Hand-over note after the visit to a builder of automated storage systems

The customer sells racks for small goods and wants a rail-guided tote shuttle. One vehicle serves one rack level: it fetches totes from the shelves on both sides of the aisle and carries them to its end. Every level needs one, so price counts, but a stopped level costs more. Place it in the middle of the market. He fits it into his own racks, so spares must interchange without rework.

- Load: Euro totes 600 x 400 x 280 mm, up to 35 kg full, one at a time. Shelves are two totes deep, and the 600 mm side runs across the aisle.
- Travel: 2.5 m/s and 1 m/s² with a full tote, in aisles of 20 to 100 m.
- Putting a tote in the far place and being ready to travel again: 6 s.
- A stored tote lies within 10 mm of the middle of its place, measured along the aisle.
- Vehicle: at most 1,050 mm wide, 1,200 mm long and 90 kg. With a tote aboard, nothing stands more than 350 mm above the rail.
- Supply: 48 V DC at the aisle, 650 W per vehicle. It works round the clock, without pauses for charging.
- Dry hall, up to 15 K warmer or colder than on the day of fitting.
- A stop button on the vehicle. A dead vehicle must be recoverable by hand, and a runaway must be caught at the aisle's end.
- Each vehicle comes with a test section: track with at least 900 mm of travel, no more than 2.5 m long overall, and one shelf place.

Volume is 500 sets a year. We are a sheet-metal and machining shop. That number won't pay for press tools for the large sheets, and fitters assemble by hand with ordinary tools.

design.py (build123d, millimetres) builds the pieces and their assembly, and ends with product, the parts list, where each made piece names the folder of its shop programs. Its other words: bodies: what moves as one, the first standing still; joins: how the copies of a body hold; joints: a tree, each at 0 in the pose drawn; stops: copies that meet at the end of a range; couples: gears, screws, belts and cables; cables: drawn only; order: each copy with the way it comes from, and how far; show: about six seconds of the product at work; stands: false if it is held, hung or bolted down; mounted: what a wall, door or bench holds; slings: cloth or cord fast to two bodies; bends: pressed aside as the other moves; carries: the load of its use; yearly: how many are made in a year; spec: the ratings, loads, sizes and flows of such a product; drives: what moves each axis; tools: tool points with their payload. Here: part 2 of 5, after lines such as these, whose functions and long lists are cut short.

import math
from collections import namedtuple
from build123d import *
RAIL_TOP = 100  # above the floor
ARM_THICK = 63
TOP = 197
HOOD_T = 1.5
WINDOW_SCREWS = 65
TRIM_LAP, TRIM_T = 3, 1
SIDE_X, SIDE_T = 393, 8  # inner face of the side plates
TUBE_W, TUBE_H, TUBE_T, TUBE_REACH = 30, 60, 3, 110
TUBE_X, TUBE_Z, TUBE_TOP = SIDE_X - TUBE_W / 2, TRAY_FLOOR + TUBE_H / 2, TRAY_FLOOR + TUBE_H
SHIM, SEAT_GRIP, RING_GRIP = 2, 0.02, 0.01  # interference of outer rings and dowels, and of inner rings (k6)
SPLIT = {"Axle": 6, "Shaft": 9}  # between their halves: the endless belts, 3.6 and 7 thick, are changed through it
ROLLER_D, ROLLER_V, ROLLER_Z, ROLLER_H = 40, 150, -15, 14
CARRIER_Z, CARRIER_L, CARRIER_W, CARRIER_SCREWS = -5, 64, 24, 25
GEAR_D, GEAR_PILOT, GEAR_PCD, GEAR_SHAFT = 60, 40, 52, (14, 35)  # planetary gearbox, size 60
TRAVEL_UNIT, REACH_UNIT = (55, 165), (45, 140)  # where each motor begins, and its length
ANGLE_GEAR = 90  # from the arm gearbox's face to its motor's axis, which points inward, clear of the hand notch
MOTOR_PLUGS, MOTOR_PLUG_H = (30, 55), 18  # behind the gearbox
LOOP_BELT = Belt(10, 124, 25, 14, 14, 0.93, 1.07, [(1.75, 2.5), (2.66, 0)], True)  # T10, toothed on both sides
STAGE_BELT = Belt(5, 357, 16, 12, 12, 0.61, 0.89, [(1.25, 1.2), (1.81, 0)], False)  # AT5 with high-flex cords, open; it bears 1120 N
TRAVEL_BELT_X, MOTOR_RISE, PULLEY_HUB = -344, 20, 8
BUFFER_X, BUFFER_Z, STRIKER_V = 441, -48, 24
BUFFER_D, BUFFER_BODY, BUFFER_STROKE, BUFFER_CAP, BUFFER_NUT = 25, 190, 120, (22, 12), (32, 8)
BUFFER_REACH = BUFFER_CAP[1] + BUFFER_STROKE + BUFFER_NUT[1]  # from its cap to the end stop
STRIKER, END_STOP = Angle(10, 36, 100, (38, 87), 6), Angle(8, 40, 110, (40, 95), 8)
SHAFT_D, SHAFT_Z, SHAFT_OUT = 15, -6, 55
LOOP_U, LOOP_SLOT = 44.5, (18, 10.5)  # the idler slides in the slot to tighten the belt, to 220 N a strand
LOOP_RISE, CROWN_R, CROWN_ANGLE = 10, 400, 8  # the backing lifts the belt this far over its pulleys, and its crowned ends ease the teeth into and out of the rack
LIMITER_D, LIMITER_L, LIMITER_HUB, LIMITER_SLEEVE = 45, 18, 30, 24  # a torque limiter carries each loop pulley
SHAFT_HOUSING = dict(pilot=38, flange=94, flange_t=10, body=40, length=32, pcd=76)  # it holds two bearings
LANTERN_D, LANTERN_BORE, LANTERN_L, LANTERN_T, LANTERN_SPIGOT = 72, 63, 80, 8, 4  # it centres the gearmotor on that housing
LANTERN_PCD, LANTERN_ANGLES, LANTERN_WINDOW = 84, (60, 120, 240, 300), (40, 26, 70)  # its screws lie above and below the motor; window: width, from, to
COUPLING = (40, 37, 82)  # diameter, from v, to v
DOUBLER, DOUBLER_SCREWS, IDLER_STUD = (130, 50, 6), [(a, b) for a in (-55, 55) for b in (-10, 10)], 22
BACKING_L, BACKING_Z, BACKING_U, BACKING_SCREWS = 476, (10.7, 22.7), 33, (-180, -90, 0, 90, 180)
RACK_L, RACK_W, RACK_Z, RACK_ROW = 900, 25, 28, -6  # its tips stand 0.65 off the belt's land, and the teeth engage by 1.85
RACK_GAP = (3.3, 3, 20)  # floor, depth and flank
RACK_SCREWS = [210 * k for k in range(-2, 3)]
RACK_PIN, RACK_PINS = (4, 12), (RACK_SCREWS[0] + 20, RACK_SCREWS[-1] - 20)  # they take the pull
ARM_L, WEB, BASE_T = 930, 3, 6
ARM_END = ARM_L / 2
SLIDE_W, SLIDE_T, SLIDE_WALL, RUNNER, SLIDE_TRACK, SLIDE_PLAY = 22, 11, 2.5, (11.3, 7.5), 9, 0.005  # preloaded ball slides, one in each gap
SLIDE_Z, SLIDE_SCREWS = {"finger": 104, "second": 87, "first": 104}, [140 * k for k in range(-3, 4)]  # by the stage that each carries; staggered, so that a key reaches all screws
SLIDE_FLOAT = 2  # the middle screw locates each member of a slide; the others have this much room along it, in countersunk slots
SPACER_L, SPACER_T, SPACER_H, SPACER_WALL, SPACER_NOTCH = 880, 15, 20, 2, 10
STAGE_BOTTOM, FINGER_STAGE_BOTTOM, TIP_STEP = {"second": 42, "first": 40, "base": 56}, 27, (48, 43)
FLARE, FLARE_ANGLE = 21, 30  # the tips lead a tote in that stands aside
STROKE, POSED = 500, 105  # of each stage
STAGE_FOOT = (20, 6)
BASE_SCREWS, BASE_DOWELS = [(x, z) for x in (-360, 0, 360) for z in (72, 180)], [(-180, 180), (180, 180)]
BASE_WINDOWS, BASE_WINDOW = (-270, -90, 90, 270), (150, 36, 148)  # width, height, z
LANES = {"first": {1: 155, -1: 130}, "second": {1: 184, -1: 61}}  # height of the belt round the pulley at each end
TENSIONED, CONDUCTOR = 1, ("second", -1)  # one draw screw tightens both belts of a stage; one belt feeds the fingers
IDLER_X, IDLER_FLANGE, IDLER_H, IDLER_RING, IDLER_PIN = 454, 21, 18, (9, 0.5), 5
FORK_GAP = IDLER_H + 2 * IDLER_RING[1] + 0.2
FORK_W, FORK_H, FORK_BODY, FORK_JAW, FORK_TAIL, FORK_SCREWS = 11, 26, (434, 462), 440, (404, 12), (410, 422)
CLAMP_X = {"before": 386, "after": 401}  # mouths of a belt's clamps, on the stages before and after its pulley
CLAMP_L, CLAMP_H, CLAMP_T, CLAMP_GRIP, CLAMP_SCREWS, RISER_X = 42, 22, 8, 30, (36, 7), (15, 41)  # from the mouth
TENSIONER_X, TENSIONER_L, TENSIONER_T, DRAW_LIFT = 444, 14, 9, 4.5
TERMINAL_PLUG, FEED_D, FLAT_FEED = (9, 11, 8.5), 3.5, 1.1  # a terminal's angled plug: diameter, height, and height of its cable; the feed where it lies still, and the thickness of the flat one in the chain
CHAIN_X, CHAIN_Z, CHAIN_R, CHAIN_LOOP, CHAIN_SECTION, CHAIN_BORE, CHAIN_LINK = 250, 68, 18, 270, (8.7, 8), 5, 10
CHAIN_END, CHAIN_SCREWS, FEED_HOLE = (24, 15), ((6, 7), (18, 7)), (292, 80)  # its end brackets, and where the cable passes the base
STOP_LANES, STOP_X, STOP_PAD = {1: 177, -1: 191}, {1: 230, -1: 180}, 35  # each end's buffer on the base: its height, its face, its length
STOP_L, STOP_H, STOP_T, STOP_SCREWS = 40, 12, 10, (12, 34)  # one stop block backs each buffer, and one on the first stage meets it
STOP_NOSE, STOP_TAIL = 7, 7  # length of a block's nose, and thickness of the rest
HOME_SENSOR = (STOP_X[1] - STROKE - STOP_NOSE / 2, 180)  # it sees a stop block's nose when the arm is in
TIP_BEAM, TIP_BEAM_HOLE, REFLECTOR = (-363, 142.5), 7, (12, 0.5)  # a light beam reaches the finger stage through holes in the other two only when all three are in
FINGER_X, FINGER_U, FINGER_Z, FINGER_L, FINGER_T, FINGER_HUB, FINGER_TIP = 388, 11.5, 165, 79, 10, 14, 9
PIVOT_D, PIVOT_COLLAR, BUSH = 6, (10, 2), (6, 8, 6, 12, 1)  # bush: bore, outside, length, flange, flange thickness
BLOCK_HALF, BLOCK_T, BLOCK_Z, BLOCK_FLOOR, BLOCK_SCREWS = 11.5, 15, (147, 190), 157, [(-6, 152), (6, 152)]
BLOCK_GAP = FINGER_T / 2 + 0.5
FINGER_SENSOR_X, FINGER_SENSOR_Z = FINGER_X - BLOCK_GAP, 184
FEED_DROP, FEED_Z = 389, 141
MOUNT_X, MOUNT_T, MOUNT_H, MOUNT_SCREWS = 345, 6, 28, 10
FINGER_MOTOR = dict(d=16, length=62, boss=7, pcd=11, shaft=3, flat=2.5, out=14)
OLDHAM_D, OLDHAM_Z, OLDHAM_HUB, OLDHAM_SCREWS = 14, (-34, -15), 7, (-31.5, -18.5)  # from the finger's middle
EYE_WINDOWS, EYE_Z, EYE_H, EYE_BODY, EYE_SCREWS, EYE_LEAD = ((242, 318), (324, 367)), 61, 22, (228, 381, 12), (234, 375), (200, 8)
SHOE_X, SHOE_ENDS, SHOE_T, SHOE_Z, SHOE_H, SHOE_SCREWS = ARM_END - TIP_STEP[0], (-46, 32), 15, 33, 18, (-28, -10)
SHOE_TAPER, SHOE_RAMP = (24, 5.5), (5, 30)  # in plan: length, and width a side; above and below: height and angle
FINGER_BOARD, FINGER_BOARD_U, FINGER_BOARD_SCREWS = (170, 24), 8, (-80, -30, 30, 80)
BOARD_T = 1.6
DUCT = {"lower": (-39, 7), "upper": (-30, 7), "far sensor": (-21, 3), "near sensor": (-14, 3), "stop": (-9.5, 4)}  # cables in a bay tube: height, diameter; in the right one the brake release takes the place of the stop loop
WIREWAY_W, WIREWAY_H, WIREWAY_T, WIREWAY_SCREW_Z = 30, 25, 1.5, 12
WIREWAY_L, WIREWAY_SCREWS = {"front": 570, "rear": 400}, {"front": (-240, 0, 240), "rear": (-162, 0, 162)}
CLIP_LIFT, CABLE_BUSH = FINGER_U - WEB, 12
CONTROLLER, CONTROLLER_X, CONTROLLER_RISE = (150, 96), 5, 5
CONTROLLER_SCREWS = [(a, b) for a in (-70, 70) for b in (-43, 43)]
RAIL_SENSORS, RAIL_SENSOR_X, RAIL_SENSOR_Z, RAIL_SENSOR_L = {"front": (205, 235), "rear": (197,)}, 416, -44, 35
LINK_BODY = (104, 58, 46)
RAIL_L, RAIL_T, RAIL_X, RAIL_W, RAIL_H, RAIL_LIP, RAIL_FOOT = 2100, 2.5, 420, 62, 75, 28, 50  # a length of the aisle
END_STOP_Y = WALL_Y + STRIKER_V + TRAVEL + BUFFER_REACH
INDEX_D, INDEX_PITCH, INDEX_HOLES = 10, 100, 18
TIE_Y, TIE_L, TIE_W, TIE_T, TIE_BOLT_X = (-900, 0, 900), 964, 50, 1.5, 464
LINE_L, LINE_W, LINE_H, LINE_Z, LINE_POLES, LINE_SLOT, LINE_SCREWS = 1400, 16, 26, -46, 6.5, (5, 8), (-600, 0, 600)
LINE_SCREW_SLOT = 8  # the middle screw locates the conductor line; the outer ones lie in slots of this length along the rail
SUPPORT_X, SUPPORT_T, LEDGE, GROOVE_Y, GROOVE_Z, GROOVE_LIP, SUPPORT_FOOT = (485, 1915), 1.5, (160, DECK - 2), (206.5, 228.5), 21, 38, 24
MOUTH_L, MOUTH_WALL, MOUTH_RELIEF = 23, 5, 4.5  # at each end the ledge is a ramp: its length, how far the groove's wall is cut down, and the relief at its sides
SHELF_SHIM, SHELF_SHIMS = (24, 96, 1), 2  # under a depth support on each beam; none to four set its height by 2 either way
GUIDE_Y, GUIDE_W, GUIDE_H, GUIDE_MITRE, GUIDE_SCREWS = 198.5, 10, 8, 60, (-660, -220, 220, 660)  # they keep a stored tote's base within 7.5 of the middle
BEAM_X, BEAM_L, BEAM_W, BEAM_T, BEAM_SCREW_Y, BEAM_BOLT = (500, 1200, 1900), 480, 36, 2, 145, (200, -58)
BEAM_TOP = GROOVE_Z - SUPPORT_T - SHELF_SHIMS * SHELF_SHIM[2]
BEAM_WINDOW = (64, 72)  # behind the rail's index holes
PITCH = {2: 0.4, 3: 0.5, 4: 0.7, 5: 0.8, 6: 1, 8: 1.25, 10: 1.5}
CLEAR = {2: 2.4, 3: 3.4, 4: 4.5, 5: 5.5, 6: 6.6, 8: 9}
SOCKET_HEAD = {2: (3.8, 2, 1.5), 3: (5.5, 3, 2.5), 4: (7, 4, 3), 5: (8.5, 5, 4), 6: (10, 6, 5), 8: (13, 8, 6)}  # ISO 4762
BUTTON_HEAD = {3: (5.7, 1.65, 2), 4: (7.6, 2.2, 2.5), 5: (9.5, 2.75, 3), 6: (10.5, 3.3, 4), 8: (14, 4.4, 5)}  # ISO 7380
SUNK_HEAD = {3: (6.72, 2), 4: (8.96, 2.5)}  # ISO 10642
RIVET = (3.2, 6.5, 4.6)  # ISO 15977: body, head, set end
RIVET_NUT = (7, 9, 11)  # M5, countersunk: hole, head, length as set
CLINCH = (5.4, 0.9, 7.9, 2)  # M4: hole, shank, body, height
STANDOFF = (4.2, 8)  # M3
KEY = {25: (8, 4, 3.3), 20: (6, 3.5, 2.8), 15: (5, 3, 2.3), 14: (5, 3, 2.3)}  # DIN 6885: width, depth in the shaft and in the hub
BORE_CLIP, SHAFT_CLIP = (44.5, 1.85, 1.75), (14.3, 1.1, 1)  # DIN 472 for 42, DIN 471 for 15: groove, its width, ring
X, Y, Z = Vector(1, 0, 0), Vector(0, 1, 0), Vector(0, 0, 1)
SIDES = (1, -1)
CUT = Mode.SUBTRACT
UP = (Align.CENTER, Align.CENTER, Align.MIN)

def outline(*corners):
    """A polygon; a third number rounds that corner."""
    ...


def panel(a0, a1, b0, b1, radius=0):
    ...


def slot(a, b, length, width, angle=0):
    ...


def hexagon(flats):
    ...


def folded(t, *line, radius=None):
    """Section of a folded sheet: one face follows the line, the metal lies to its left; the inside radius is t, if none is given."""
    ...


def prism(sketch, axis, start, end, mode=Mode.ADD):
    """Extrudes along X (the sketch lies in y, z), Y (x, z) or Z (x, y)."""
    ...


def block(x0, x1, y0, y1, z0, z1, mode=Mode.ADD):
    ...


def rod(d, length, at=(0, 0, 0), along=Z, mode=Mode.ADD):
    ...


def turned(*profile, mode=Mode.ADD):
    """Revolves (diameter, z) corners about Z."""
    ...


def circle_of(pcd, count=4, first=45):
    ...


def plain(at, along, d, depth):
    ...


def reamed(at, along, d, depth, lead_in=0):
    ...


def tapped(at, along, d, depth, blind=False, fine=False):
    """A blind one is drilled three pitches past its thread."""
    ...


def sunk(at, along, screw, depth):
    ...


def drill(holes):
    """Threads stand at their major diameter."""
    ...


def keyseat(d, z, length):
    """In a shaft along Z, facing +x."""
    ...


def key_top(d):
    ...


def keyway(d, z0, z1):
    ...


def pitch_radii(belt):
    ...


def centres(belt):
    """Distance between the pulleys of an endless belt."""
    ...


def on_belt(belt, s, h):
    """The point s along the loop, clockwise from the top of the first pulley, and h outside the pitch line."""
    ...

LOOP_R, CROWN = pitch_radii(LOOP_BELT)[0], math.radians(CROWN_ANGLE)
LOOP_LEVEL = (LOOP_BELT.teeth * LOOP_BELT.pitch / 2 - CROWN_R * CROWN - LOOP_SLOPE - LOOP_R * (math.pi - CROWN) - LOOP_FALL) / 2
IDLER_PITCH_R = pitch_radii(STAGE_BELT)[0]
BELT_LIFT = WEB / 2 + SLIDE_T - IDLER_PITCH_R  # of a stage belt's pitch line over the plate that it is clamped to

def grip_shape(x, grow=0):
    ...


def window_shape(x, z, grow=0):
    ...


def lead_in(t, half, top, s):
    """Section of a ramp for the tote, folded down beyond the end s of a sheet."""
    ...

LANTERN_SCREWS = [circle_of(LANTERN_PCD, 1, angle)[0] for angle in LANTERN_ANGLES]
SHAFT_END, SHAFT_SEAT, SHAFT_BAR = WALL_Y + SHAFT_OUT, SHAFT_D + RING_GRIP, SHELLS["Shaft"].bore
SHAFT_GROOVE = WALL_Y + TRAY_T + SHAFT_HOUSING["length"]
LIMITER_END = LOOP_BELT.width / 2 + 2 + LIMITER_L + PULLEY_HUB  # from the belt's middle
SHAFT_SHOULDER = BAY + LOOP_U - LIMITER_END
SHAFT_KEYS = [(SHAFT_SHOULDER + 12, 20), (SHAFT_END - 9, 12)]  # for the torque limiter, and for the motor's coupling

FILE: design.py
def make_half_shaft():
    """Turns the belt under one arm; two of them make the common shaft."""
    inner, (groove, width, _) = SPLIT["Shaft"] / 2, SHAFT_CLIP
    with BuildPart() as part:
        turned((0, inner), (SHAFT_BAR - 2, inner), (SHAFT_BAR, inner + 1), (SHAFT_BAR, SHAFT_SHOULDER), (SHAFT_SEAT, SHAFT_SHOULDER), (SHAFT_SEAT, SHAFT_END - 1), (SHAFT_SEAT - 2, SHAFT_END), (0, SHAFT_END))
        turned((groove, SHAFT_GROOVE), (SHAFT_BAR, SHAFT_GROOVE), (SHAFT_BAR, SHAFT_GROOVE + width), (groove, SHAFT_GROOVE + width), mode=CUT)
        for z, length in SHAFT_KEYS:
            keyseat(SHAFT_D, z, length)
    return part.part


LANTERN_OUTSIDE = [(SHAFT_HOUSING["flange"], 0), (SHAFT_HOUSING["flange"], LANTERN_T), (LANTERN_D, LANTERN_T), (LANTERN_D, LANTERN_L - 1), (LANTERN_D - 2, LANTERN_L)]
LANTERN_INSIDE = [(LANTERN_BORE + 1, 0), (LANTERN_BORE, 0.5), (LANTERN_BORE, LANTERN_L - LANTERN_T), (GEAR_PILOT + 0.02, LANTERN_L - LANTERN_T), (GEAR_PILOT + 0.02, LANTERN_L)]
LANTERN_HOLES = [plain((a, b, 0), Z, CLEAR[5], LANTERN_T) for a, b in LANTERN_SCREWS] + [plain((a, b, LANTERN_L), -Z, CLEAR[5], LANTERN_T) for a, b in circle_of(GEAR_PCD)]


def lantern_window():
    width, start, end = LANTERN_WINDOW
    return panel(-width / 2, width / 2, start, end, 6)


def make_motor_lantern():
    """Its mouth fits the spigot of the bearing housing, and the gearbox's pilot fits its floor; the coupling is clamped through the window."""
    with BuildPart() as part:
        turned(*LANTERN_OUTSIDE, *LANTERN_INSIDE[::-1])
        prism(lantern_window(), Y, 0, -LANTERN_D, CUT)
        drill(LANTERN_HOLES)
    return part.part


BACKING_SECTION = (ARM_THICK - BACKING_U, BACKING_Z[1] - BACKING_Z[0])
BACKING_HOLES = [tapped((x, BACKING_SECTION[0] / 2, 0), -Y, 5, 16, True) for x in BACKING_SCREWS]


BACKING_CROWN = CROWN_R - (SHAFT_Z + LOOP_R + LOOP_RISE - BACKING_Z[1])  # radius of its ends, under the belt's teeth


def backing_top(x):
    """From the bar's middle."""
    return BACKING_SECTION[1] / 2 - BACKING_CROWN + math.sqrt(BACKING_CROWN**2 - max(abs(x) - LOOP_LEVEL, 0) ** 2)


def make_belt_backing():
    """Holds the belt up into the rack; over its crowned ends a tooth leaves its gap 0.03 out of step at most."""
    half, (wide, high) = BACKING_L / 2, BACKING_SECTION
    with BuildPart() as part:
        with BuildSketch(Plane.XZ):
            with BuildLine():
                Polyline((-half, backing_top(half)), (-half, -high / 2), (half, -high / 2), (half, backing_top(half)))
                Line((-LOOP_LEVEL, high / 2), (LOOP_LEVEL, high / 2))
                for s in SIDES:
                    RadiusArc((s * LOOP_LEVEL, high / 2), (s * half, backing_top(half)), s * BACKING_CROWN)
            make_face()
        extrude(amount=wide / 2, both=True)
        drill(BACKING_HOLES)
    return part.part


DOUBLER_THREADS = [tapped((a, 0, b), Y, 5, DOUBLER[2]) for a, b in DOUBLER_SCREWS]


def make_idler_doubler():
    """Spreads the moment of the loop idler's stud over the bulkhead."""
    length, high, thick = DOUBLER
    with BuildPart() as part:
        prism(panel(-length / 2, length / 2, -high / 2, high / 2, 5), Y, 0, thick)
        prism(slot(0, 0, *LOOP_SLOT), Y, 0, thick, CUT)
        drill(DOUBLER_THREADS)
    return part.part


RACK_H, RACK_GAPS = STAGE_BOTTOM["first"] - RACK_Z, RACK_L // LOOP_BELT.pitch
RACK_POCKET = (6.5, 6)  # for the screws' heads
RACK_HOLES = [plain((x, RACK_ROW, 0), Z, d, RACK_H) for places, d in ((RACK_SCREWS, CLEAR[3]), (RACK_PINS, RACK_PIN[0])) for x in places]


def make_rack():
    """Gaps on z = 0, with the flanks of the T10 belt."""
    floor, depth, slope = RACK_GAP[0] / 2, RACK_GAP[1], math.tan(math.radians(RACK_GAP[2]))
    with BuildPart() as part:
        Box(RACK_L, RACK_W, RACK_H, align=UP)
        with BuildSketch(Plane.XZ):
            with GridLocations(LOOP_BELT.pitch, 1, RACK_GAPS, 1):
                Polygon((-floor - depth * slope, 0), (floor + depth * slope, 0), (floor, depth), (-floor, depth), align=None)
        extrude(amount=RACK_W / 2, both=True, mode=CUT)
        drill(RACK_HOLES + [plain((x, RACK_ROW, 0), Z, *RACK_POCKET) for x in RACK_SCREWS])
    return part.part


# ======== Telescopic arms: y = 0 is each plate's inner face

def slide_screws(stage):
    return [(x, SLIDE_Z[stage]) for x in SLIDE_SCREWS]


def clamp_screws(stage, which):
    """Where the belts that pass round this stage's pulleys are held, at the far ends of the stage before or after it."""
    along, across = CLAMP_SCREWS
    return [(-s * (TENSIONER_X if (which, s) == ("before", TENSIONED) else CLAMP_X[which] + along), z + k * across) for s, z in LANES[stage].items() for k in SIDES]


def chain_screws(k):
    """k: 1 for the chain's upper end, on the base; -1 for the lower, on the first stage."""
    return [(CHAIN_X + a, CHAIN_Z + k * (CHAIN_R - b)) for a, b in CHAIN_SCREWS]


def sunk_in_face(places):
    return [sunk((x, 0, z), Y, 3, WEB) for x, z in places]


def sunk_in_back(places, thick=WEB):
    return [sunk((x, thick, z), -Y, 3, thick) for x, z in places]


def floating(row):
    """A slide's holes, with all but the middle one slotted."""
    return [hole._replace(stretch=SLIDE_FLOAT) if hole.at.X else hole for hole in row]


def stop_screws(blocks):
    return [(x + s * a, z) for x, z, s in blocks for a in STOP_SCREWS]


BASE_STOPS = [(s * (STOP_X[s] + STOP_PAD), z, s) for s, z in STOP_LANES.items()]  # each block's nose, and the way that its tail points
STAGE_STOPS = [(s * (STOP_X[s] - STROKE), z, -s) for s, z in STOP_LANES.items()]
FEED_LANE = LANES[CONDUCTOR[0]][CONDUCTOR[1]]
TIP_BEAM_WAY = [plain((TIP_BEAM[0], WEB, TIP_BEAM[1]), -Y, TIP_BEAM_HOLE, WEB)]


def base_holes():
    holes = [tapped((x, BASE_T, z), -Y, 5, BASE_T) for x, z in BASE_SCREWS] + [reamed((x, BASE_T, z), -Y, 5 - SEAT_GRIP, BASE_T) for x, z in BASE_DOWELS]
    holes += [tapped((HOME_SENSOR[0], BASE_T, HOME_SENSOR[1]), -Y, 8, BASE_T, fine=True)] + [sunk((x, BASE_T, z), -Y, 4, BASE_T) for x, z in stop_screws(BASE_STOPS)]
    holes += [tapped((TIP_BEAM[0], BASE_T, TIP_BEAM[1]), -Y, 12, BASE_T, fine=True)]
    holes += floating(sunk_in_back(slide_screws("first"), BASE_T)) + sunk_in_back(clamp_screws("first", "before") + chain_screws(1), BASE_T)
    return holes + [plain((FEED_HOLE[0], BASE_T, FEED_HOLE[1]), -Y, CABLE_BUSH, BASE_T)]


def base_blank():
    width, height, level = BASE_WINDOW
    with BuildPart() as part:
        prism(panel(-ARM_END, ARM_END, STAGE_BOTTOM["base"], TOP, 2), Y, 0, BASE_T)
        for x in BASE_WINDOWS:
            prism(panel(x - width / 2, x + width / 2, level - height / 2, level + height / 2, 10), Y, 0, BASE_T, CUT)
    return part.part


def make_arm_base():
    with BuildPart() as part:
        add(base_blank())
        drill(base_holes())
    return part.part


def fork_notches(stage):
    """The belts pull the forks against their floors."""
    half, notches = FORK_H / 2 + 0.5, []
    for s, z in LANES[stage].items():
        low = z - half if z - half > STAGE_BOTTOM[stage] + 8 else STAGE_BOTTOM[stage] - 8
        notches.append(panel(s * FORK_BODY[0], s * (ARM_END + 8), low, z + half if z + half < TOP - 8 else TOP + 8, 3))
    return notches


def fork_holes(stage):
    return [plain((s * x, WEB, z), -Y, CLEAR[4], WEB) for s, z in LANES[stage].items() for x in FORK_SCREWS]


def first_stage_section():
    (wide, high), low = STAGE_FOOT, STAGE_BOTTOM["first"]
    near, far = (WEB - wide) / 2, (WEB + wide) / 2
    return outline((near, low), (far, low), (far, low + high), (WEB, low + high), (WEB, TOP), (0, TOP), (0, low + high), (near, low + high))


def first_stage_holes():
    holes = floating(sunk_in_face(slide_screws("first")) + sunk_in_back(slide_screws("second")))
    holes += sunk_in_face(chain_screws(-1)) + sunk_in_back(clamp_screws("second", "before")) + fork_holes("first")
    holes += [sunk((x, 0, z), Y, 4, WEB) for x, z in stop_screws(STAGE_STOPS)] + TIP_BEAM_WAY + [plain((CLAMP_X["before"] + TERMINAL_PLUG[0] / 2, WEB, FEED_LANE), -Y, TERMINAL_PLUG[0] + 1, WEB)]
    under = Vector(0, WEB / 2 + RACK_ROW, STAGE_BOTTOM["first"])
    return holes + [tapped(under + X * x, Z, 3, STAGE_FOOT[1]) for x in RACK_SCREWS] + [plain(under + X * x, Z, RACK_PIN[0], STAGE_FOOT[1]) for x in RACK_PINS]


def make_first_stage():
    """Its foot carries the rack below and the cable chain above."""
    with BuildPart() as part:
        prism(first_stage_section(), X, -ARM_END, ARM_END)
        for shape in fork_notches("first"):
            prism(shape, Y, 0, WEB, CUT)
        drill(first_stage_holes())
    return part.part


def second_stage_holes():
    return floating(sunk_in_face(slide_screws("second")) + sunk_in_back(slide_screws("finger"))) + sunk_in_face(clamp_screws("first", "after"))


def second_stage_blank():
    with BuildPart() as part:
        prism(panel(-ARM_END, ARM_END, STAGE_BOTTOM["second"], TOP, 2), Y, 0, WEB)
        for shape in fork_notches("second"):
            prism(shape, Y, 0, WEB, CUT)
        drill(fork_holes("second") + TIP_BEAM_WAY)
    return part.part


def make_second_stage():
    with BuildPart() as part:
        add(second_stage_blank())
        drill(second_stage_holes())
    return part.part


def finger_stage_holes():
    screws = clamp_screws("second", "after")
    for s in SIDES:
        screws += [(s * FINGER_X + a, z) for a, z in BLOCK_SCREWS] + [(s * (MOUNT_X + MOUNT_T / 2), FINGER_Z + k * MOUNT_SCREWS) for k in SIDES]
        screws += [(s * x, EYE_Z) for x in EYE_SCREWS] + [(s * (SHOE_X + a), SHOE_Z) for a in SHOE_SCREWS]
    return floating(sunk_in_face(slide_screws("finger"))) + sunk_in_face(screws) + [plain((x, 0, FINGER_Z), Y, STANDOFF[0], WEB) for x in FINGER_BOARD_SCREWS]


def finger_stage_blank():
    tip = FLARE * math.tan(math.radians(FLARE_ANGLE))
    with BuildPart() as part:
        prism(folded(WEB, (-ARM_END, tip), (FLARE - ARM_END, 0), (ARM_END - FLARE, 0), (ARM_END, tip)), Z, FINGER_STAGE_BOTTOM, TOP)
        for s in SIDES:
            prism(panel(s * (FINGER_X - FINGER_T / 2 - 1), s * (FINGER_X + FINGER_T / 2 + 1), BLOCK_FLOOR, TOP + 8, 3), Y, 0, WEB, CUT)  # the finger swings through here; the floor stops it below level
            prism(panel(s * SHOE_X, s * (ARM_END + 8), FINGER_STAGE_BOTTOM - 8, TIP_STEP[1], 1), Y, 0, FLARE, CUT)  # for the shoe's nose
            for a, b in EYE_WINDOWS:
                prism(panel(s * a, s * b, EYE_Z - EYE_H / 2, EYE_Z + EYE_H / 2, 4), Y, 0, WEB, CUT)
    return part.part


def make_finger_stage():
    with BuildPart() as part:
        add(finger_stage_blank())
        drill(finger_stage_holes())
    return part.part


SPACER_HOLES = [plain((x, 0, 0), Y, CLEAR[3] + (SLIDE_FLOAT if x else 0), SPACER_T) for x in SLIDE_SCREWS]


def spacer_notches():
    """The leads are laid in before it is screwed on."""
    return [panel(s * x - SPACER_NOTCH / 2, s * x + SPACER_NOTCH / 2, -SPACER_H * 0.7, SPACER_H * 0.7, 3) for s in SIDES for x in (EYE_LEAD[0], FEED_DROP)]


def make_slide_spacer():
    """Lifts the finger stage's slide over the fingers' drives."""
    wall, half = SPACER_WALL, SPACER_H / 2
    with BuildPart() as part:
        prism(panel(0, SPACER_T, -half, half) - panel(wall, SPACER_T - wall, wall - half, half - wall), X, -SPACER_L / 2, SPACER_L / 2)
        for shape in spacer_notches():
            prism(shape, Y, 0, SPACER_NOTCH, CUT)
        drill(SPACER_HOLES)
    return part.part


FORK_HOLES = [tapped((x - IDLER_X, FORK_W / 2, 0), -Y, 4, (FORK_W - WEB) / 2) for x in FORK_SCREWS]
FORK_PIN = [reamed((0, 0, FORK_H / 2), -Z, IDLER_PIN - SEAT_GRIP, FORK_H, 0.3)]


def fork_outline():
    (root, tip), (tail, tail_h), jaw, gap, h = FORK_BODY, FORK_TAIL, FORK_JAW, FORK_GAP / 2, FORK_H / 2
    half = [(tail, tail_h / 2, 2), (root, tail_h / 2, 3), (root, h, 3), (tip, h), (tip, gap), (jaw, gap, 3)]
    return outline(*[(c[0] - IDLER_X, k * c[1], *c[2:]) for k in SIDES for c in half[::k]])


def make_pulley_fork():
    """About the pulley's middle; the tail lies on the back of the stage, and the step bears on the floor of its notch."""
    with BuildPart() as part:
        prism(fork_outline(), Y, -FORK_W / 2, FORK_W / 2)
        block(FORK_TAIL[0] - IDLER_X, FORK_BODY[0] - IDLER_X, -FORK_W / 2, WEB / 2, -FORK_H / 2, FORK_H / 2, CUT)
        drill(FORK_HOLES + FORK_PIN)
    return part.part


RISER_HOLES = [plain((CLAMP_SCREWS[0], 0, s * CLAMP_SCREWS[1]), Y, CLEAR[3], SPACER_T) for s in SIDES]


def make_clamp_riser():
    """Lifts the belt's end clear of the finger; x = 0 is the clamp's mouth."""
    with BuildPart() as part:
        block(*RISER_X, 0, SPACER_T, -CLAMP_H / 2, CLAMP_H / 2)
        drill(RISER_HOLES)
    return part.part


TENSIONER_HOLES = [plain((TENSIONER_L / 2, DRAW_LIFT, 0), -X, CLEAR[4], TENSIONER_L), *[tapped((0, 0, s * CLAMP_SCREWS[1]), Y, 3, TENSIONER_T) for s in SIDES]]


def make_tension_block():
    """Its screw draws a belt's clamp, and is reached from the arm's end."""
    with BuildPart() as part:
        block(-TENSIONER_L / 2, TENSIONER_L / 2, 0, TENSIONER_T, -CLAMP_H / 2, CLAMP_H / 2)
        drill(TENSIONER_HOLES)
    return part.part


STOP_THREADS = [tapped((x, 0, STOP_TAIL), -Z, 4, STOP_TAIL) for x in STOP_SCREWS]


def make_stop_block():
    """It stands on z = 0, with its nose at x = 0; the tail lies beyond the home switch's range."""
    with BuildPart() as part:
        block(0, STOP_L, -STOP_H / 2, STOP_H / 2, 0, STOP_T)
        block(STOP_NOSE, STOP_L, -STOP_H / 2, STOP_H / 2, STOP_TAIL, STOP_T, CUT)
        drill(STOP_THREADS)
    return part.part


def make_stage_buffer():
    """Polyurethane of 95 Shore A, bonded by its end to a stop block's nose."""
    with BuildPart() as part:
        block(-STOP_PAD, 0, -STOP_H / 2, STOP_H / 2, 0, STOP_T)
    return part.part


def block_outline():
    gap, (low, high) = BLOCK_GAP, BLOCK_Z
    return outline((-BLOCK_HALF, low), (BLOCK_HALF, low), (BLOCK_HALF, high), (gap, high), (gap, BLOCK_FLOOR - 1, 3), (-gap, BLOCK_FLOOR - 1, 3), (-gap, high), (-BLOCK_HALF, high))


BLOCK_FIXING = [tapped((x, WEB, z), Y, 3, 8, True) for x, z in BLOCK_SCREWS]
BLOCK_SEATS = [reamed((-s * BLOCK_HALF, FINGER_U, FINGER_Z), X * s, BUSH[1], 2 * BLOCK_HALF, 0.4) for s in SIDES]  # one bore, with a lead-in at each end
BLOCK_SENSOR = [tapped((-BLOCK_HALF, FINGER_U, FINGER_SENSOR_Z), X, 5, 2 * BLOCK_HALF, fine=True)]


def make_finger_block():
    """Carries the finger's pull in two bushes."""
    with BuildPart() as part:
        prism(block_outline(), Y, WEB, WEB + BLOCK_T)
        drill(BLOCK_FIXING + BLOCK_SEATS + BLOCK_SENSOR)
    return part.part

MOUNT_HOLES = [reamed((-MOUNT_T / 2, 0, 0), X, FINGER_MOTOR["boss"], MOUNT_T), *[plain((-MOUNT_T / 2, 0, s * FINGER_MOTOR["pcd"] / 2), X, CLEAR[2], MOUNT_T) for s in SIDES],
               *[tapped((0, WEB - FINGER_U, s * MOUNT_SCREWS), Y, 3, 8, True) for s in SIDES]]


def mount_outline():
    near, far = WEB - FINGER_U, WEB + BLOCK_T - FINGER_U
    return outline((near, -MOUNT_H / 2), (far, -MOUNT_H / 2, 2), (far, MOUNT_H / 2, 2), (near, MOUNT_H / 2))


def make_finger_motor_mount():
    """About the motor's axis."""
    with BuildPart() as part:
        prism(mount_outline(), X, -MOUNT_T / 2, MOUNT_T / 2)
        drill(MOUNT_HOLES)
    return part.part


FINGER_HOLES = [plain((-FINGER_HUB / 2, 0, 0), X, 2, FINGER_HUB), reamed((0, 0, -FINGER_T / 2), Z, PIVOT_D, FINGER_T)]


def finger_outline():
    hub_r, tip_r = FINGER_HUB / 2, FINGER_TIP / 2
    with BuildSketch(mode=Mode.PRIVATE) as shape:
        with BuildLine():
            ThreePointArc((-hub_r, 0), (0, -hub_r), (hub_r, 0))
            Line((hub_r, 0), (tip_r, FINGER_L - tip_r))
            ThreePointArc((tip_r, FINGER_L - tip_r), (0, FINGER_L), (-tip_r, FINGER_L - tip_r))
            Line((-tip_r, FINGER_L - tip_r), (-hub_r, 0))
        make_face()
    return shape.sketch


def make_finger():
    """Turns about z and points along y."""
    with BuildPart() as part:
        prism(finger_outline(), Z, -FINGER_T / 2, FINGER_T / 2)
        drill(FINGER_HOLES)
    return part.part


PIVOT_END, PIVOT_JOURNAL = BLOCK_HALF + BUSH[4], PIVOT_D - 0.04
PIVOT_START, PIVOT_SHOULDER = OLDHAM_Z[1] - OLDHAM_HUB + 0.5, -PIVOT_END - 0.05
PIVOT_PROFILE = [(PIVOT_JOURNAL - 1, PIVOT_START), (PIVOT_JOURNAL, PIVOT_START + 0.5), (PIVOT_JOURNAL, PIVOT_SHOULDER - PIVOT_COLLAR[1]), (PIVOT_COLLAR[0], PIVOT_SHOULDER - PIVOT_COLLAR[1]),
                 (PIVOT_COLLAR[0], PIVOT_SHOULDER), (PIVOT_JOURNAL, PIVOT_SHOULDER), (PIVOT_JOURNAL, PIVOT_END - 0.5), (PIVOT_JOURNAL - 1, PIVOT_END)]
PIVOT_HOLES = [plain((PIVOT_D / 2, 0, 0), -X, 2, PIVOT_D)]


def make_finger_shaft():
    """z = 0 is the finger's middle; its collar passes the tote's push to the inner bush."""
    with BuildPart() as part:
        turned((0, PIVOT_START), *PIVOT_PROFILE, (0, PIVOT_END))
        drill(PIVOT_HOLES)
    return part.part


SHOE_HOLES = [tapped((x, WEB, 0), Y, 3, SHOE_T - WEB) for x in SHOE_SCREWS]
SHOE_RUN = SHOE_RAMP[0] / math.tan(math.radians(SHOE_RAMP[1]))


def shoe_outline():
    """In plan; the plate ends at x = 0."""
    (tail, nose), (length, side) = SHOE_ENDS, SHOE_TAPER
    return outline((tail, WEB), (2, WEB, 6), (nose - length, 0), (nose, side, 1), (nose, SHOE_T - side, 1), (nose - length, SHOE_T), (tail + length, SHOE_T), (tail, SHOE_T - side - WEB, 1))


def make_tip_shoe():
    """Its nose leads the plate into the groove of the shelf's depth support, where it settles. Turned over, it fits the other end."""
    (tail, nose), half, low = SHOE_ENDS, SHOE_H / 2, SHOE_H / 2 - SHOE_RAMP[0]
    side = [(tail, low), (tail + SHOE_RUN, half), (nose - SHOE_RUN, half), (nose, low)]
    with BuildPart() as part:
        prism(shoe_outline(), Z, -half, half)
        prism(outline(*side, *[(x, -z) for x, z in side[::-1]]), Y, 0, SHOE_T, Mode.INTERSECT)
        drill(SHOE_HOLES)
    return part.part


def board(size, screws):
    with BuildPart() as part:
        prism(panel(-size[0] / 2, size[0] / 2, -size[1] / 2, size[1] / 2), Z, 0, BOARD_T)
        drill([plain((x, y, 0), Z, 3.2, BOARD_T) for x, y in screws])
    return part.part


def make_finger_board():
    return board(FINGER_BOARD, [(x, 0) for x in FINGER_BOARD_SCREWS])


def make_controller_board():
    return board(CONTROLLER, CONTROLLER_SCREWS)


# ======== Track and shelf place

def make_running_rail():
    """The right one; x = 0 is the lip on which the guide rollers run."""
    web = [((k - (INDEX_HOLES - 1) / 2) * INDEX_PITCH, RAIL_SENSOR_Z, INDEX_D) for k in range(INDEX_HOLES)]
    web += [(s * BEAM_BOLT[0], BEAM_BOLT[1], CLEAR[6]) for s in SIDES]
    web += [(LINE_SCREWS[1], LINE_Z, CLEAR[4])] + [(s * (END_STOP_Y + a), BUFFER_Z, CLEAR[END_STOP.screw]) for s in SIDES for a in END_STOP.holes]
    with BuildPart() as part:
        prism(folded(RAIL_T, (RAIL_W - RAIL_FOOT, -RAIL_H), (RAIL_W, -RAIL_H), (RAIL_W, 0), (0, 0), (0, -RAIL_LIP)), Y, -RAIL_L / 2, RAIL_L / 2)
        drill([plain((RAIL_W, y, z), -X, d, RAIL_T) for y, z, d in web] + [plain((TIE_BOLT_X - RAIL_X, y, -RAIL_H), Z, CLEAR[6], RAIL_T) for y in TIE_Y])
        for y in (LINE_SCREWS[0], LINE_SCREWS[-1]):
            prism(slot(y, LINE_Z, LINE_SCREW_SLOT, CLEAR[4]), X, RAIL_W - RAIL_T, RAIL_W, CUT)
    return part.part


def make_cross_tie():
    high = RAIL_TOP - RAIL_H
    with BuildPart() as part:
        prism(folded(TIE_T, (TIE_W / 2, 0), (TIE_W / 2, high), (-TIE_W / 2, high), (-TIE_W / 2, 0)), X, -TIE_L / 2, TIE_L / 2)
        drill([plain((s * x, 0, high), -Z, d, TIE_T) for s in SIDES for x, d in ((TIE_BOLT_X, CLEAR[6]), (TIE_L / 3, 11))])  # rail bolts, floor anchors
    return part.part


SUPPORT_L, SUPPORT_MID = SUPPORT_X[1] - SUPPORT_X[0], sum(SUPPORT_X) / 2


LEDGE_HALF = SUPPORT_L / 2 - MOUTH_L


def make_depth_support():
    """A ledge for the tote, with a ramp that takes it up from 7 below the bay floor, and beside it the groove that guides the arm's shoe."""
    (inner, ledge), (near, far), half = LEDGE, GROOVE_Y, SUPPORT_L / 2
    with BuildPart() as part:
        prism(folded(SUPPORT_T, (far, GROOVE_LIP), (far, GROOVE_Z), (near, GROOVE_Z), (near, ledge), (inner, ledge), (inner, GROOVE_Z), (inner - SUPPORT_FOOT, GROOVE_Z)), X, -half, half)
        for s in SIDES:
            block(s * LEDGE_HALF, s * half, inner - 2 * SUPPORT_T, near - 2 * SUPPORT_T, GROOVE_Z - SUPPORT_T, ledge, CUT)
            block(s * LEDGE_HALF, s * half, inner, near, ledge - MOUTH_WALL, ledge, CUT)
            prism(lead_in(SUPPORT_T, LEDGE_HALF, ledge, s), Y, inner + MOUTH_RELIEF, near - MOUTH_RELIEF)
        drill([plain((x - SUPPORT_MID, BEAM_SCREW_Y, GROOVE_Z), -Z, CLEAR[4], SUPPORT_T) for x in BEAM_X])
        drill([plain((x, GUIDE_Y, ledge), -Z, CLEAR[4], SUPPORT_T) for x in GUIDE_SCREWS])
    return part.part


def make_shelf_shim():
    """About its screw; the slot lets it slide in when that is slackened."""
    (wide, length, thick), start = SHELF_SHIM, LEDGE[0] - SUPPORT_FOOT - BEAM_SCREW_Y
    with BuildPart() as part:
        prism(panel(-wide / 2, wide / 2, start, start + length, 2), Z, 0, thick)
        prism(slot(0, start, CLEAR[4] - 2 * start, CLEAR[4], 90), Z, 0, thick, CUT)
    return part.part


GUIDE_LEAD = GUIDE_W * math.tan(math.radians(GUIDE_MITRE))
GUIDE_THREADS = [tapped((x, 0, 0), Z, 4, GUIDE_H) for x in GUIDE_SCREWS]


def make_tote_guide():
    """The tote's base runs along its -y side; the mitred ends lead it in."""
    half, w = LEDGE_HALF, GUIDE_W / 2
    with BuildPart() as part:
        prism(outline((GUIDE_LEAD - half, -w), (half - GUIDE_LEAD, -w), (half, w), (-half, w)), Z, 0, GUIDE_H)
        drill(GUIDE_THREADS)
    return part.part


def make_shelf_beam():
    high, half = RAIL_TOP + BEAM_TOP, BEAM_W / 2
    with BuildPart() as part:
        prism(folded(BEAM_T, (half, high), (-half, high), (-half, 0), (half, 0)), Y, -BEAM_L / 2, BEAM_L / 2)
        drill([plain((0, s * BEAM_SCREW_Y, high), -Z, CLEAR[4], BEAM_T) for s in SIDES])
        drill([plain((3, s * (BEAM_L / 2 - 40), 0), Z, 11, BEAM_T) for s in SIDES])  # floor anchors
        drill([plain((-half, s * BEAM_BOLT[0], RAIL_TOP + BEAM_BOLT[1]), X, CLEAR[6], BEAM_T) for s in SIDES])  # bolts to the rail
        with BuildSketch(Plane.YZ.offset(-half)):
            with Locations((0, RAIL_TOP + RAIL_SENSOR_Z)):
                with GridLocations(INDEX_PITCH, 1, 4, 1):
                    RectangleRounded(*BEAM_WINDOW, 10)
        extrude(amount=BEAM_T, mode=CUT)
    return part.part


# ======== Bought parts, to their catalogue sizes

def key_socket(flats, top, depth):
    prism(hexagon(flats), Z, top - depth, top, CUT)


def make_screw(kind, d, length):
    tip = [(0, -length), (d - PITCH[d], -length), (d, PITCH[d] / 2 - length)]
    with BuildPart() as part:
        if kind == "Cap":
            head, high, flats = SOCKET_HEAD[d]
            turned(*tip, (d, 0), (head, 0), (head, high - 0.1 * d), (head - 0.2 * d, high), (0, high))
            key_socket(flats, high, high / 2)
        elif kind == "Button":
            head, high, flats = BUTTON_HEAD[d]
            turned(*tip, (d, 0), (head, 0), (head, 0.15 * high), (0.8 * head, 0.65 * high), (0.48 * head, high), (0, high))
            key_socket(flats, high, 0.6 * high)
        elif kind == "Sunk":
            head, flats = SUNK_HEAD[d]
            turned(*tip, (d, (d - head) / 2), (head, 0), (0, 0))
            key_socket(flats, 0, 0.4 * d)
        else:
            turned(*tip, (d, 0), (0, 0))
            key_socket(d / 2, 0, 0.4 * length)
    return part.part


def make_hexagon(flats, high, bore):
    """Nuts and pillars."""
    with BuildPart() as part:
        prism(hexagon(flats), Z, 0, high)
        rod(bore, high, mode=CUT)
    return part.part


def make_ring(bore, outside, high):
    """Washers, shims, bearing rings and standoffs."""
    with BuildPart() as part:
        rod(outside, high)
        rod(bore, high, mode=CUT)
    return part.part


def make_pin(d, length):
    with BuildPart() as part:
        rod(d, length)
        chamfer(part.edges().filter_by(GeomType.CIRCLE), 0.1 * d)
    return part.part


def make_bearing_ring(size, outer):
    bore, outside, width = size
    shoulder = round(bore + 0.32 * (outside - bore), 1)
    return make_ring(shoulder + 0.1, outside, width) if outer else make_ring(bore, shoulder, width)


def make_circlip(bore, outside, thick):
    with BuildPart() as part:
        rod(outside, thick)
        rod(bore, thick, mode=CUT)
        block(-outside / 12, outside / 12, -outside, 0, 0, thick, CUT)
    return part.part


def make_key(d, length):
    """Lies along z, as in a shaft of that diameter."""
    width, depth, _ = KEY[d]
    with BuildPart() as part:
        prism(slot(0, 0, length, width, 90), X, d / 2 - depth, key_top(d))
    return part.part


def make_clinch_nut():
    d, (hole, shank, body, high) = 4, CLINCH
    with BuildPart() as part:
        turned((d, -shank), (hole, -shank), (hole, 0), (body, 0), (body, high), (d, high))
    return part.part


def make_rivet_nut():
    """As set in the wall of a bay tube."""
    d, head, length = RIVET_NUT
    with BuildPart() as part:
        turned((5, 0), (head, 0), (d, (d - head) / 2), (d, -TUBE_T), (head, -TUBE_T), (head, -TUBE_T - 1.5), (d, -TUBE_T - 2), (d, -length), (5, -length))
    return part.part


def make_cable_bush():
    d = CABLE_BUSH
    with BuildPart() as part:
        turned((d - 2, 1), (d + 2, 1), (d + 2, 0), (d, 0), (d, -BASE_T), (d - 2, -BASE_T))
    return part.part


def make_tube_grommet():
    """Plugs the tube's end, y = 0. It is slit, and is laid round the finished harness."""
    w, h = TUBE_W / 2, TUBE_H / 2
    with BuildPart() as part:
        prism(panel(-w, w, -h, h, 2), Y, 0, 3)
        prism(panel(TUBE_T - w, w - TUBE_T, TUBE_T - h, h - TUBE_T, 1), Y, -4, 0)
        drill([plain((0, -4, z - TUBE_Z), Y, d, 7) for z, d in DUCT.values()])
        block(-0.1, 0.1, -4, 3, DUCT["lower"][0] - TUBE_Z, h, CUT)
    return part.part


def make_clip(d):
    """Sticks to y = 0, and holds a lead that runs along x."""
    half = d / 2 + 1.5
    with BuildPart() as part:
        prism(panel(-6, 6, -half - 1.5, half + 1.5, 1), Y, 0, 1.5)
        prism(panel(1.5, CLIP_LIFT + half, -half, half, 1), X, -2.5, 2.5)
        rod(d, 5, (-2.5, CLIP_LIFT, 0), X, CUT)
        block(-2.5, 2.5, CLIP_LIFT, CLIP_LIFT + half, -d / 5, d / 5, CUT)
    return part.part


def make_cable_duct(end):  # without its lid
    """Stands on z = 0; it is screwed on by its floor, or by the wall toward -y, with the driver through the other."""
    half, w, t, pitch = WIREWAY_L[end] / 2, WIREWAY_W / 2, WIREWAY_T, 25
    slots = [pitch * k for k in range(-11, 12) if k and abs(pitch * k) < half]
    with BuildPart() as part:
        prism(panel(-w, w, 0, WIREWAY_H) - panel(t - w, w - t, t, WIREWAY_H), X, -half, half)
        with BuildSketch(Plane.XZ):
            with Locations([(x, WIREWAY_H) for x in slots]):
                SlotOverall(1.4 * WIREWAY_H, 8, rotation=90)
        extrude(amount=w, both=True, mode=CUT)
        with BuildSketch():
            with Locations([(x, 0) for x in slots if abs(x) < WIREWAY_SCREWS[end][-1] - pitch / 2]):
                SlotOverall(18, 10, rotation=90)
        extrude(amount=t, mode=CUT)
        drill([hole for x in WIREWAY_SCREWS[end] for hole in (plain((x, 0, 0), Z, CLEAR[4], t), plain((x, -w, WIREWAY_SCREW_Z), Y, CLEAR[4], t), plain((x, w, WIREWAY_SCREW_Z), -Y, 8, t))])
    return part.part


def make_blind_rivet():
    """As set through hood and cheek."""
    (d, head, bulb), grip = RIVET, 2 * HOOD_T
    with BuildPart() as part:
        turned((1.8, 1.1), (4.4, 0.9), (head, 0.3), (head, 0), (d, 0), (d, -grip), (bulb, -grip), (bulb, -grip - 1.4), (d + 0.2, -grip - d), (0, -grip - d), (0, 0), (1.8, 0))
    return part.part


def make_bush():
    bore, outside, length, flange, thick = BUSH
    with BuildPart() as part:
        turned((bore, thick), (flange, thick), (flange, 0), (outside, 0), (outside, thick - length), (bore, thick - length))
    return part.part


def edge_trim(shape):
    with BuildPart() as part:
        prism(shape(TRIM_LAP), Y, -HOOD_T - TRIM_T, TRIM_T)
        prism(shape(-TRIM_T), Y, -HOOD_T - TRIM_T, TRIM_T, CUT)
        prism(shape(TRIM_LAP) - shape(0), Y, -HOOD_T, 0, CUT)
    return part.part


def make_window_trim():
    return edge_trim(lambda grow: window_shape(0, 0, grow))


def make_grip_trim():
    return edge_trim(lambda grow: grip_shape(0, grow))


def make_data_link():
    """Behind the window; y = 0 is the hood's inside."""
    w, h, deep = LINK_BODY
    with BuildPart() as part:
        prism(panel(-w / 2 - 4, w / 2 + 4, -h / 2 - 4, h / 2 + 4, 6), Y, -deep - 4, -8)
        block(-WINDOW_SCREWS - 6, WINDOW_SCREWS + 6, -14, -10, -9, 9)
        for s in SIDES:
            rod(11, 10, (s * WINDOW_SCREWS, -10, 0), Y)
            rod(4, 10, (s * WINDOW_SCREWS, -10, 0), Y, CUT)
    return part.part


def make_data_link_cap():
    with BuildPart() as part:
        prism(outline((47, -24, 20), (47, 24, 20), (0, 24, 3), (0, 12, 3), (-12, 2, 3), (-12, -24, 3)), Y, -8, -3)
        for z in (-9, -1, 7):
            block(8, 34, -3.6, -3, z, z + 1.5, CUT)
    return part.part


def make_data_link_lamp():
    with BuildPart() as part:
        prism(slot(-21, -17, 13, 7, 90), Y, -8, -5)
    return part.part


def gearbox_stage(length):
    """Its face lies on z = 0, and the output points to -z."""
    turned((0, 0), (0, length), (GEAR_D, length), (GEAR_D, 0), (GEAR_PILOT, 0), (GEAR_PILOT, -3), (GEAR_SHAFT[0] + 3, -3), (GEAR_SHAFT[0] + 3, 0))
    rod(GEAR_SHAFT[0] + 0.1, 20, mode=CUT)
    rod(GEAR_SHAFT[0] + 6.1, 5.1, (0, 0, 9.95), mode=CUT)
    drill([plain((a, b, 0), Z, 5, 10) for a, b in circle_of(GEAR_PCD)])


def make_travel_gearbox():
    half, length = GEAR_D / 2, TRAVEL_UNIT[0]
    with BuildPart() as part:
        gearbox_stage(length - 16)
        prism(panel(-half, half, -half, half, 5), Z, length - 16, length)
    return part.part


def make_arm_gearbox():
    """With a bevel stage, whose flange faces -y."""
    half = GEAR_D / 2
    with BuildPart() as part:
        gearbox_stage(ANGLE_GEAR - half)
        prism(panel(-half, half, ANGLE_GEAR - half, ANGLE_GEAR + half, 5), Y, -REACH_UNIT[0], half)
    return part.part


def make_servo(unit):
    """Stator, brake and encoder cap, with the power and signal plugs toward +x."""
    start, length = unit
    half, end = GEAR_D / 2, start + length
    with BuildPart() as part:
        prism(outline(*[(s * a, s * b) for s in SIDES for a, b in ((half, 7 - half), (half, half - 7), (half - 7, half), (7 - half, half))]), Z, start, end - 22)
        rod(GEAR_D - 6, 22, (0, 0, end - 22))
        for z in (start + 10, end - 62):  # joints of the flange and the brake
            turned((GEAR_D - 2, z), (2 * GEAR_D, z), (2 * GEAR_D, z + 1), (GEAR_D - 2, z + 1), mode=CUT)
        for z in MOTOR_PLUGS:
            rod(17, MOTOR_PLUG_H, (half, 0, start + z), X)
    return part.part


def make_gearbox_shaft():
    d, out = GEAR_SHAFT
    width, depth, _ = KEY[d]
    with BuildPart() as part:
        turned((0, -out), (d - 1, -out), (d, 0.5 - out), (d, 10), (d + 6, 10), (d + 6, 15), (d, 15), (d, 19), (0, 19))
        prism(slot(0, 15 - out, 25, width, 90), X, d / 2 - depth, key_top(d))
    return part.part


def belt_teeth(belt, count, level, way):
    """Corners of that many teeth: how far along the pitch line, and how far outside it."""
    half = [(u, level + way * depth) for u, depth in belt.tooth]
    tooth = [(-belt.pitch / 2, level), *[(-u, h) for u, h in half[::-1]], *half]
    return [((k + 0.5) * belt.pitch + u, h) for k in range(count) for u, h in tooth]


def make_belt(belt, laid=on_belt):
    def wire(corners):
        return Wire.make_polygon([(x, y, -belt.width / 2) for x, y in corners])

    def upright(s, h):
        """Outer teeth keep their shape round a pulley."""
        middle = s if abs(s / belt.pitch - round(s / belt.pitch)) < 0.01 else (s // belt.pitch + 0.5) * belt.pitch
        foot, tip = (Vector(laid(belt, middle, k)) for k in (0, 1))
        return tuple(foot + (tip - foot) * h + (tip - foot).cross(Z) * (s - middle))[:2]

    back = belt_teeth(belt, belt.teeth, belt.back, 1) if belt.both else [(k * belt.pitch / 2, belt.back) for k in range(2 * belt.teeth)]
    inside = [laid(belt, s, h) for s, h in belt_teeth(belt, belt.teeth, -belt.land, -1)]
    with BuildPart() as part:
        extrude(Face(wire([(upright(s, h) if belt.both else laid(belt, s, h)) for s, h in back]), [wire(inside)]), amount=belt.width, dir=Z)
    return part.part


def make_stage_belt(offset):
    """About its pulley, with both strands toward -x; the one at +y goes to the stage before. offset: how far the pulley's end stands out."""
    belt, r = STAGE_BELT, IDLER_PITCH_R
    strand, length = IDLER_X + CLAMP_X["before"] + CLAMP_GRIP + offset, belt.teeth * belt.pitch

    def laid(s, h):
        a = min(max((s - strand) / r, 0), math.pi)
        return (r + h) * math.sin(a) - abs(s - strand - a * r), (r + h) * math.cos(a)

    with BuildPart() as part:
        with BuildSketch():
            with BuildLine():
                bend = [laid(strand + k * math.pi * r / 2, belt.back) for k in range(3)]
                face = [laid(s, h) for s, h in [(0, belt.back), *belt_teeth(belt, belt.teeth, -belt.land, -1), (length, -belt.land), (length, belt.back)]]
                Polyline(bend[0], *face, bend[2])
                ThreePointArc(*bend)
            make_face()
        extrude(amount=belt.width / 2, both=True)
    return part.part


def groove_angle(belt, second):
    """Where a tooth of the belt lies on its first or second pulley."""
    span = centres(belt)
    tooth = math.floor(span / belt.pitch) + 3 if second else belt.teeth - 3
    x, y = on_belt(belt, (tooth + 0.5) * belt.pitch, 0)
    return math.degrees(math.atan2(y, x - span * second))


def pulley_screw(belt):
    return belt.width / 2 + 2 + PULLEY_HUB / 2


def pulley_hub(belt):
    return round(1.6 * pitch_radii(belt)[0])


def pulley_teeth(belt, first_groove, face):
    """Returns the radius of the tips."""
    tips = pitch_radii(belt)[0] - belt.land - 0.02
    flank = [(tips - depth - 0.15, u + 0.2) for u, depth in belt.tooth[:-1]] + [(tips + 0.2, belt.tooth[-1][0] + 0.3)]
    with BuildSketch() as shape:
        Circle(tips)
        with PolarLocations(0, belt.n1, first_groove):
            add(outline(*flank, *[(r, -u) for r, u in flank[::-1]]), mode=CUT)
    prism(shape.sketch, Z, -face, face)
    return tips


def make_pulley(belt, bore, first_groove, kind="hub"):
    """z = 0 is the belt's middle; a hub lies toward +z, key and set screw toward +x. kind: hub, plain, idler, or ring (on a torque limiter)."""
    face = belt.width / 2 + 1
    with BuildPart() as part:
        tips = pulley_teeth(belt, first_groove, face)
        for z in (-face - 1, face):
            rod(2 * tips + 4, 1, (0, 0, z))
        if kind == "hub":
            rod(pulley_hub(belt), PULLEY_HUB, (0, 0, face + 1))
        if kind == "idler":
            rod(bore + 8.1, 5.1, (0, 0, -2.55), mode=CUT)
        elif kind != "ring":
            keyway(bore, -face - 1, face + 1 + PULLEY_HUB)
            rod(4, 2 * tips, (0, 0, pulley_screw(belt) * (kind == "hub")), X, CUT)
        rod(bore, 60, (0, 0, -30), mode=CUT)
    return part.part


LIMITER_SCREW = LIMITER_END - PULLEY_HUB / 2


def make_torque_limiter():  # its balls, springs and bearing in one
    """In its pulley's frame, with key and set screw toward +x."""
    face, body = LOOP_BELT.width / 2 + 2, LIMITER_END - PULLEY_HUB
    collar = [(LIMITER_SLEEVE + 4, -face - 2), (LIMITER_SLEEVE + 4, -face), (LIMITER_SLEEVE, -face), (LIMITER_SLEEVE, face)]
    with BuildPart() as part:
        turned((SHAFT_D, -face - 2), *collar, (LIMITER_D, face), (LIMITER_D, body - 7), (LIMITER_D - 4, body - 7), (LIMITER_D - 4, body), (LIMITER_HUB, body), (LIMITER_HUB, LIMITER_END), (SHAFT_D, LIMITER_END))
        keyway(SHAFT_D, -face - 2, LIMITER_END)
        rod(4, LIMITER_HUB, (0, 0, LIMITER_SCREW), X, CUT)
    return part.part


def make_loop_idler_stud():
    collar, half = ARM_THICK - LOOP_U, LOOP_BELT.width / 2 + 2.5
    with BuildPart() as part:
        turned((0, half - 1), (11.9, half - 1), (11.9, 2.5), (19.9, 2.5), (19.9, -2.5), (11.9, -2.5), (11.9, -half), (30, -half), (30, -collar), (10, -collar), (10, -collar - IDLER_STUD), (0, -collar - IDLER_STUD))
    return part.part


def shell_screws(shell):
    """Under their heads."""
    return [Vector(shell.seat, shell.offset, s * shell.length / 4) for s in SIDES]


def shell_threads(shell):
    return [tapped((0.5, -at.Y, at.Z), X, shell.screw, math.sqrt(shell.outside**2 / 4 - at.Y**2) - 0.5) for at in shell_screws(shell)]


def make_shell(shell):
    """Half of a two-piece coupling on z; the other is the same, turned half a turn."""
    with BuildPart() as part:
        Cylinder(shell.outside / 2, shell.length)
        Cylinder(shell.bore / 2, shell.length, mode=CUT)
        block(-shell.outside, 0.5, -shell.outside, shell.outside, -shell.length, shell.length, CUT)
        for at in shell_screws(shell):
            rod(SOCKET_HEAD[shell.screw][0] + 0.5, shell.outside, at, X, CUT)
            rod(CLEAR[shell.screw], shell.seat, at, -X, CUT)
            rod(shell.screw, shell.outside, (0, -at.Y, at.Z), X, CUT)
    return part.part


def make_coupling():  # hubs and spider in one
    d, start, end = COUPLING
    joint = SHAFT_OUT + 1
    with BuildPart() as part:
        turned((SHAFT_D, start), (d, start), (d, end), (GEAR_SHAFT[0], end), (GEAR_SHAFT[0], joint), (SHAFT_D, joint))
        keyway(SHAFT_D, start, end)
        block(-0.6, 0.6, -d, 0, start, end, CUT)
        for z in (start + 9, end - 9):  # heads of its two clamping screws
            rod(9.5, 16, (4, -13.5, z), X, CUT)
            rod(8.5, 5, (4, -13.5, z), X)
    return part.part


def make_guide_roller():
    with BuildPart() as part:
        half = ROLLER_H / 2
        turned((12.1, -half), (ROLLER_D, -half, 1.5), (ROLLER_D, half, 1.5), (12.1, half), (12.1, 3.05), (18.1, 3.05), (18.1, -3.05), (12.1, -3.05))
    return part.part


def make_guide_roller_stud():  # without its eccentric
    seat, half = CARRIER_Z - ROLLER_Z, ROLLER_H / 2
    with BuildPart() as part:
        turned((0, -half), (12, -half), (12, -3), (18, -3), (18, 3), (12, 3), (12, half + 0.5), (16, half + 0.5), (16, seat), (8, seat), (8, seat + SIDE_T + 10), (0, seat + SIDE_T + 10))
        key_socket(4, 4 - half, 4)
    return part.part


def make_buffer():  # body and piston in one
    """A shock absorber; its cap faces +z, and its nut stands on z = 0."""
    (cap, high), front = BUFFER_CAP, BUFFER_NUT[1]
    with BuildPart() as part:
        turned((0, front - BUFFER_BODY), (BUFFER_D - 2, front - BUFFER_BODY), (BUFFER_D, front + 1 - BUFFER_BODY), (BUFFER_D, front), (8, front), (8, BUFFER_REACH - high), (cap, BUFFER_REACH - high), (cap, BUFFER_REACH, 2), (0, BUFFER_REACH))
    return part.part


def make_slide_rail():
    """Its back lies on y = 0."""
    half, inside, track, row = SLIDE_W / 2, SLIDE_W / 2 - 4, SLIDE_TRACK / 2, SLIDE_T - RUNNER[1] / 2
    side = [(0, half, 2.5), (SLIDE_T - 1, half), (SLIDE_T - 1, inside), (row + inside - track, inside), (row, track), (row - inside + track, inside), (SLIDE_WALL, inside)]
    with BuildPart() as part:
        prism(outline(*side, *[(c[0], -c[1], *c[2:]) for c in side[::-1]]), X, -ARM_END, ARM_END)
        drill([tapped((x, 0, 0), Y, 3, SLIDE_WALL) for x in SLIDE_SCREWS])
    return part.part


def make_slide_runner():
    """In the rail's frame; its back lies on y = SLIDE_T."""
    half, track, row = RUNNER[0] / 2, SLIDE_TRACK / 2 - SLIDE_PLAY, SLIDE_T - RUNNER[1] / 2
    side = [(SLIDE_T - RUNNER[1], half), (row - half + track, half), (row, track), (row + half - track, half), (SLIDE_T, half)]
    with BuildPart() as part:
        prism(outline(*side, *[(y, -z) for y, z in side[::-1]]), X, -ARM_END, ARM_END)
        drill([tapped((x, SLIDE_T, 0), -Y, 3, RUNNER[1]) for x in SLIDE_SCREWS])
    return part.part


def make_stage_pulley():  # without its needles
    face, (ring, ring_t) = STAGE_BELT.width / 2 + 0.3, IDLER_RING
    with BuildPart() as part:
        pulley_teeth(STAGE_BELT, 90 - 180 / STAGE_BELT.n1, face)
        for s in SIDES:
            rod(IDLER_FLANGE, IDLER_H / 2 - face, Z * s * face, Z * s)
            rod(ring, ring_t, Z * s * IDLER_H / 2, Z * s)  # captive thrust ring
        Cylinder(IDLER_PIN / 2 + 0.02, FORK_H, mode=CUT)
    return part.part


CLAMP_THREADS = [tapped((CLAMP_SCREWS[0], 0, s * CLAMP_SCREWS[1]), Y, 3, CLAMP_T) for s in SIDES]
DRAW_THREAD = tapped((CLAMP_L, DRAW_LIFT, 0), -X, 4, CLAMP_L - CLAMP_GRIP - 1)


def make_belt_clamp(terminal=False):  # with its cover in one
    """Lies on y = 0, with its mouth at x = 0. A terminal grips the belt's bared cords, and has an angled plug behind."""
    belt, (plug, high, _) = STAGE_BELT, TERMINAL_PLUG
    teeth = belt_teeth(belt, CLAMP_GRIP // belt.pitch, BELT_LIFT + belt.land, 1)
    with BuildPart() as part:
        block(0, CLAMP_L, 0, CLAMP_T, -CLAMP_H / 2, CLAMP_H / 2)
        prism(outline((0, BELT_LIFT - belt.back), *teeth, (CLAMP_GRIP, BELT_LIFT + belt.land), (CLAMP_GRIP, BELT_LIFT - belt.back)), Z, -belt.width / 2 - 0.2, belt.width / 2 + 0.2, CUT)
        drill(CLAMP_THREADS + [DRAW_THREAD] * (not terminal))
        if terminal:
            rod(plug, high, (plug / 2, 0, 0), -Y)
    return part.part
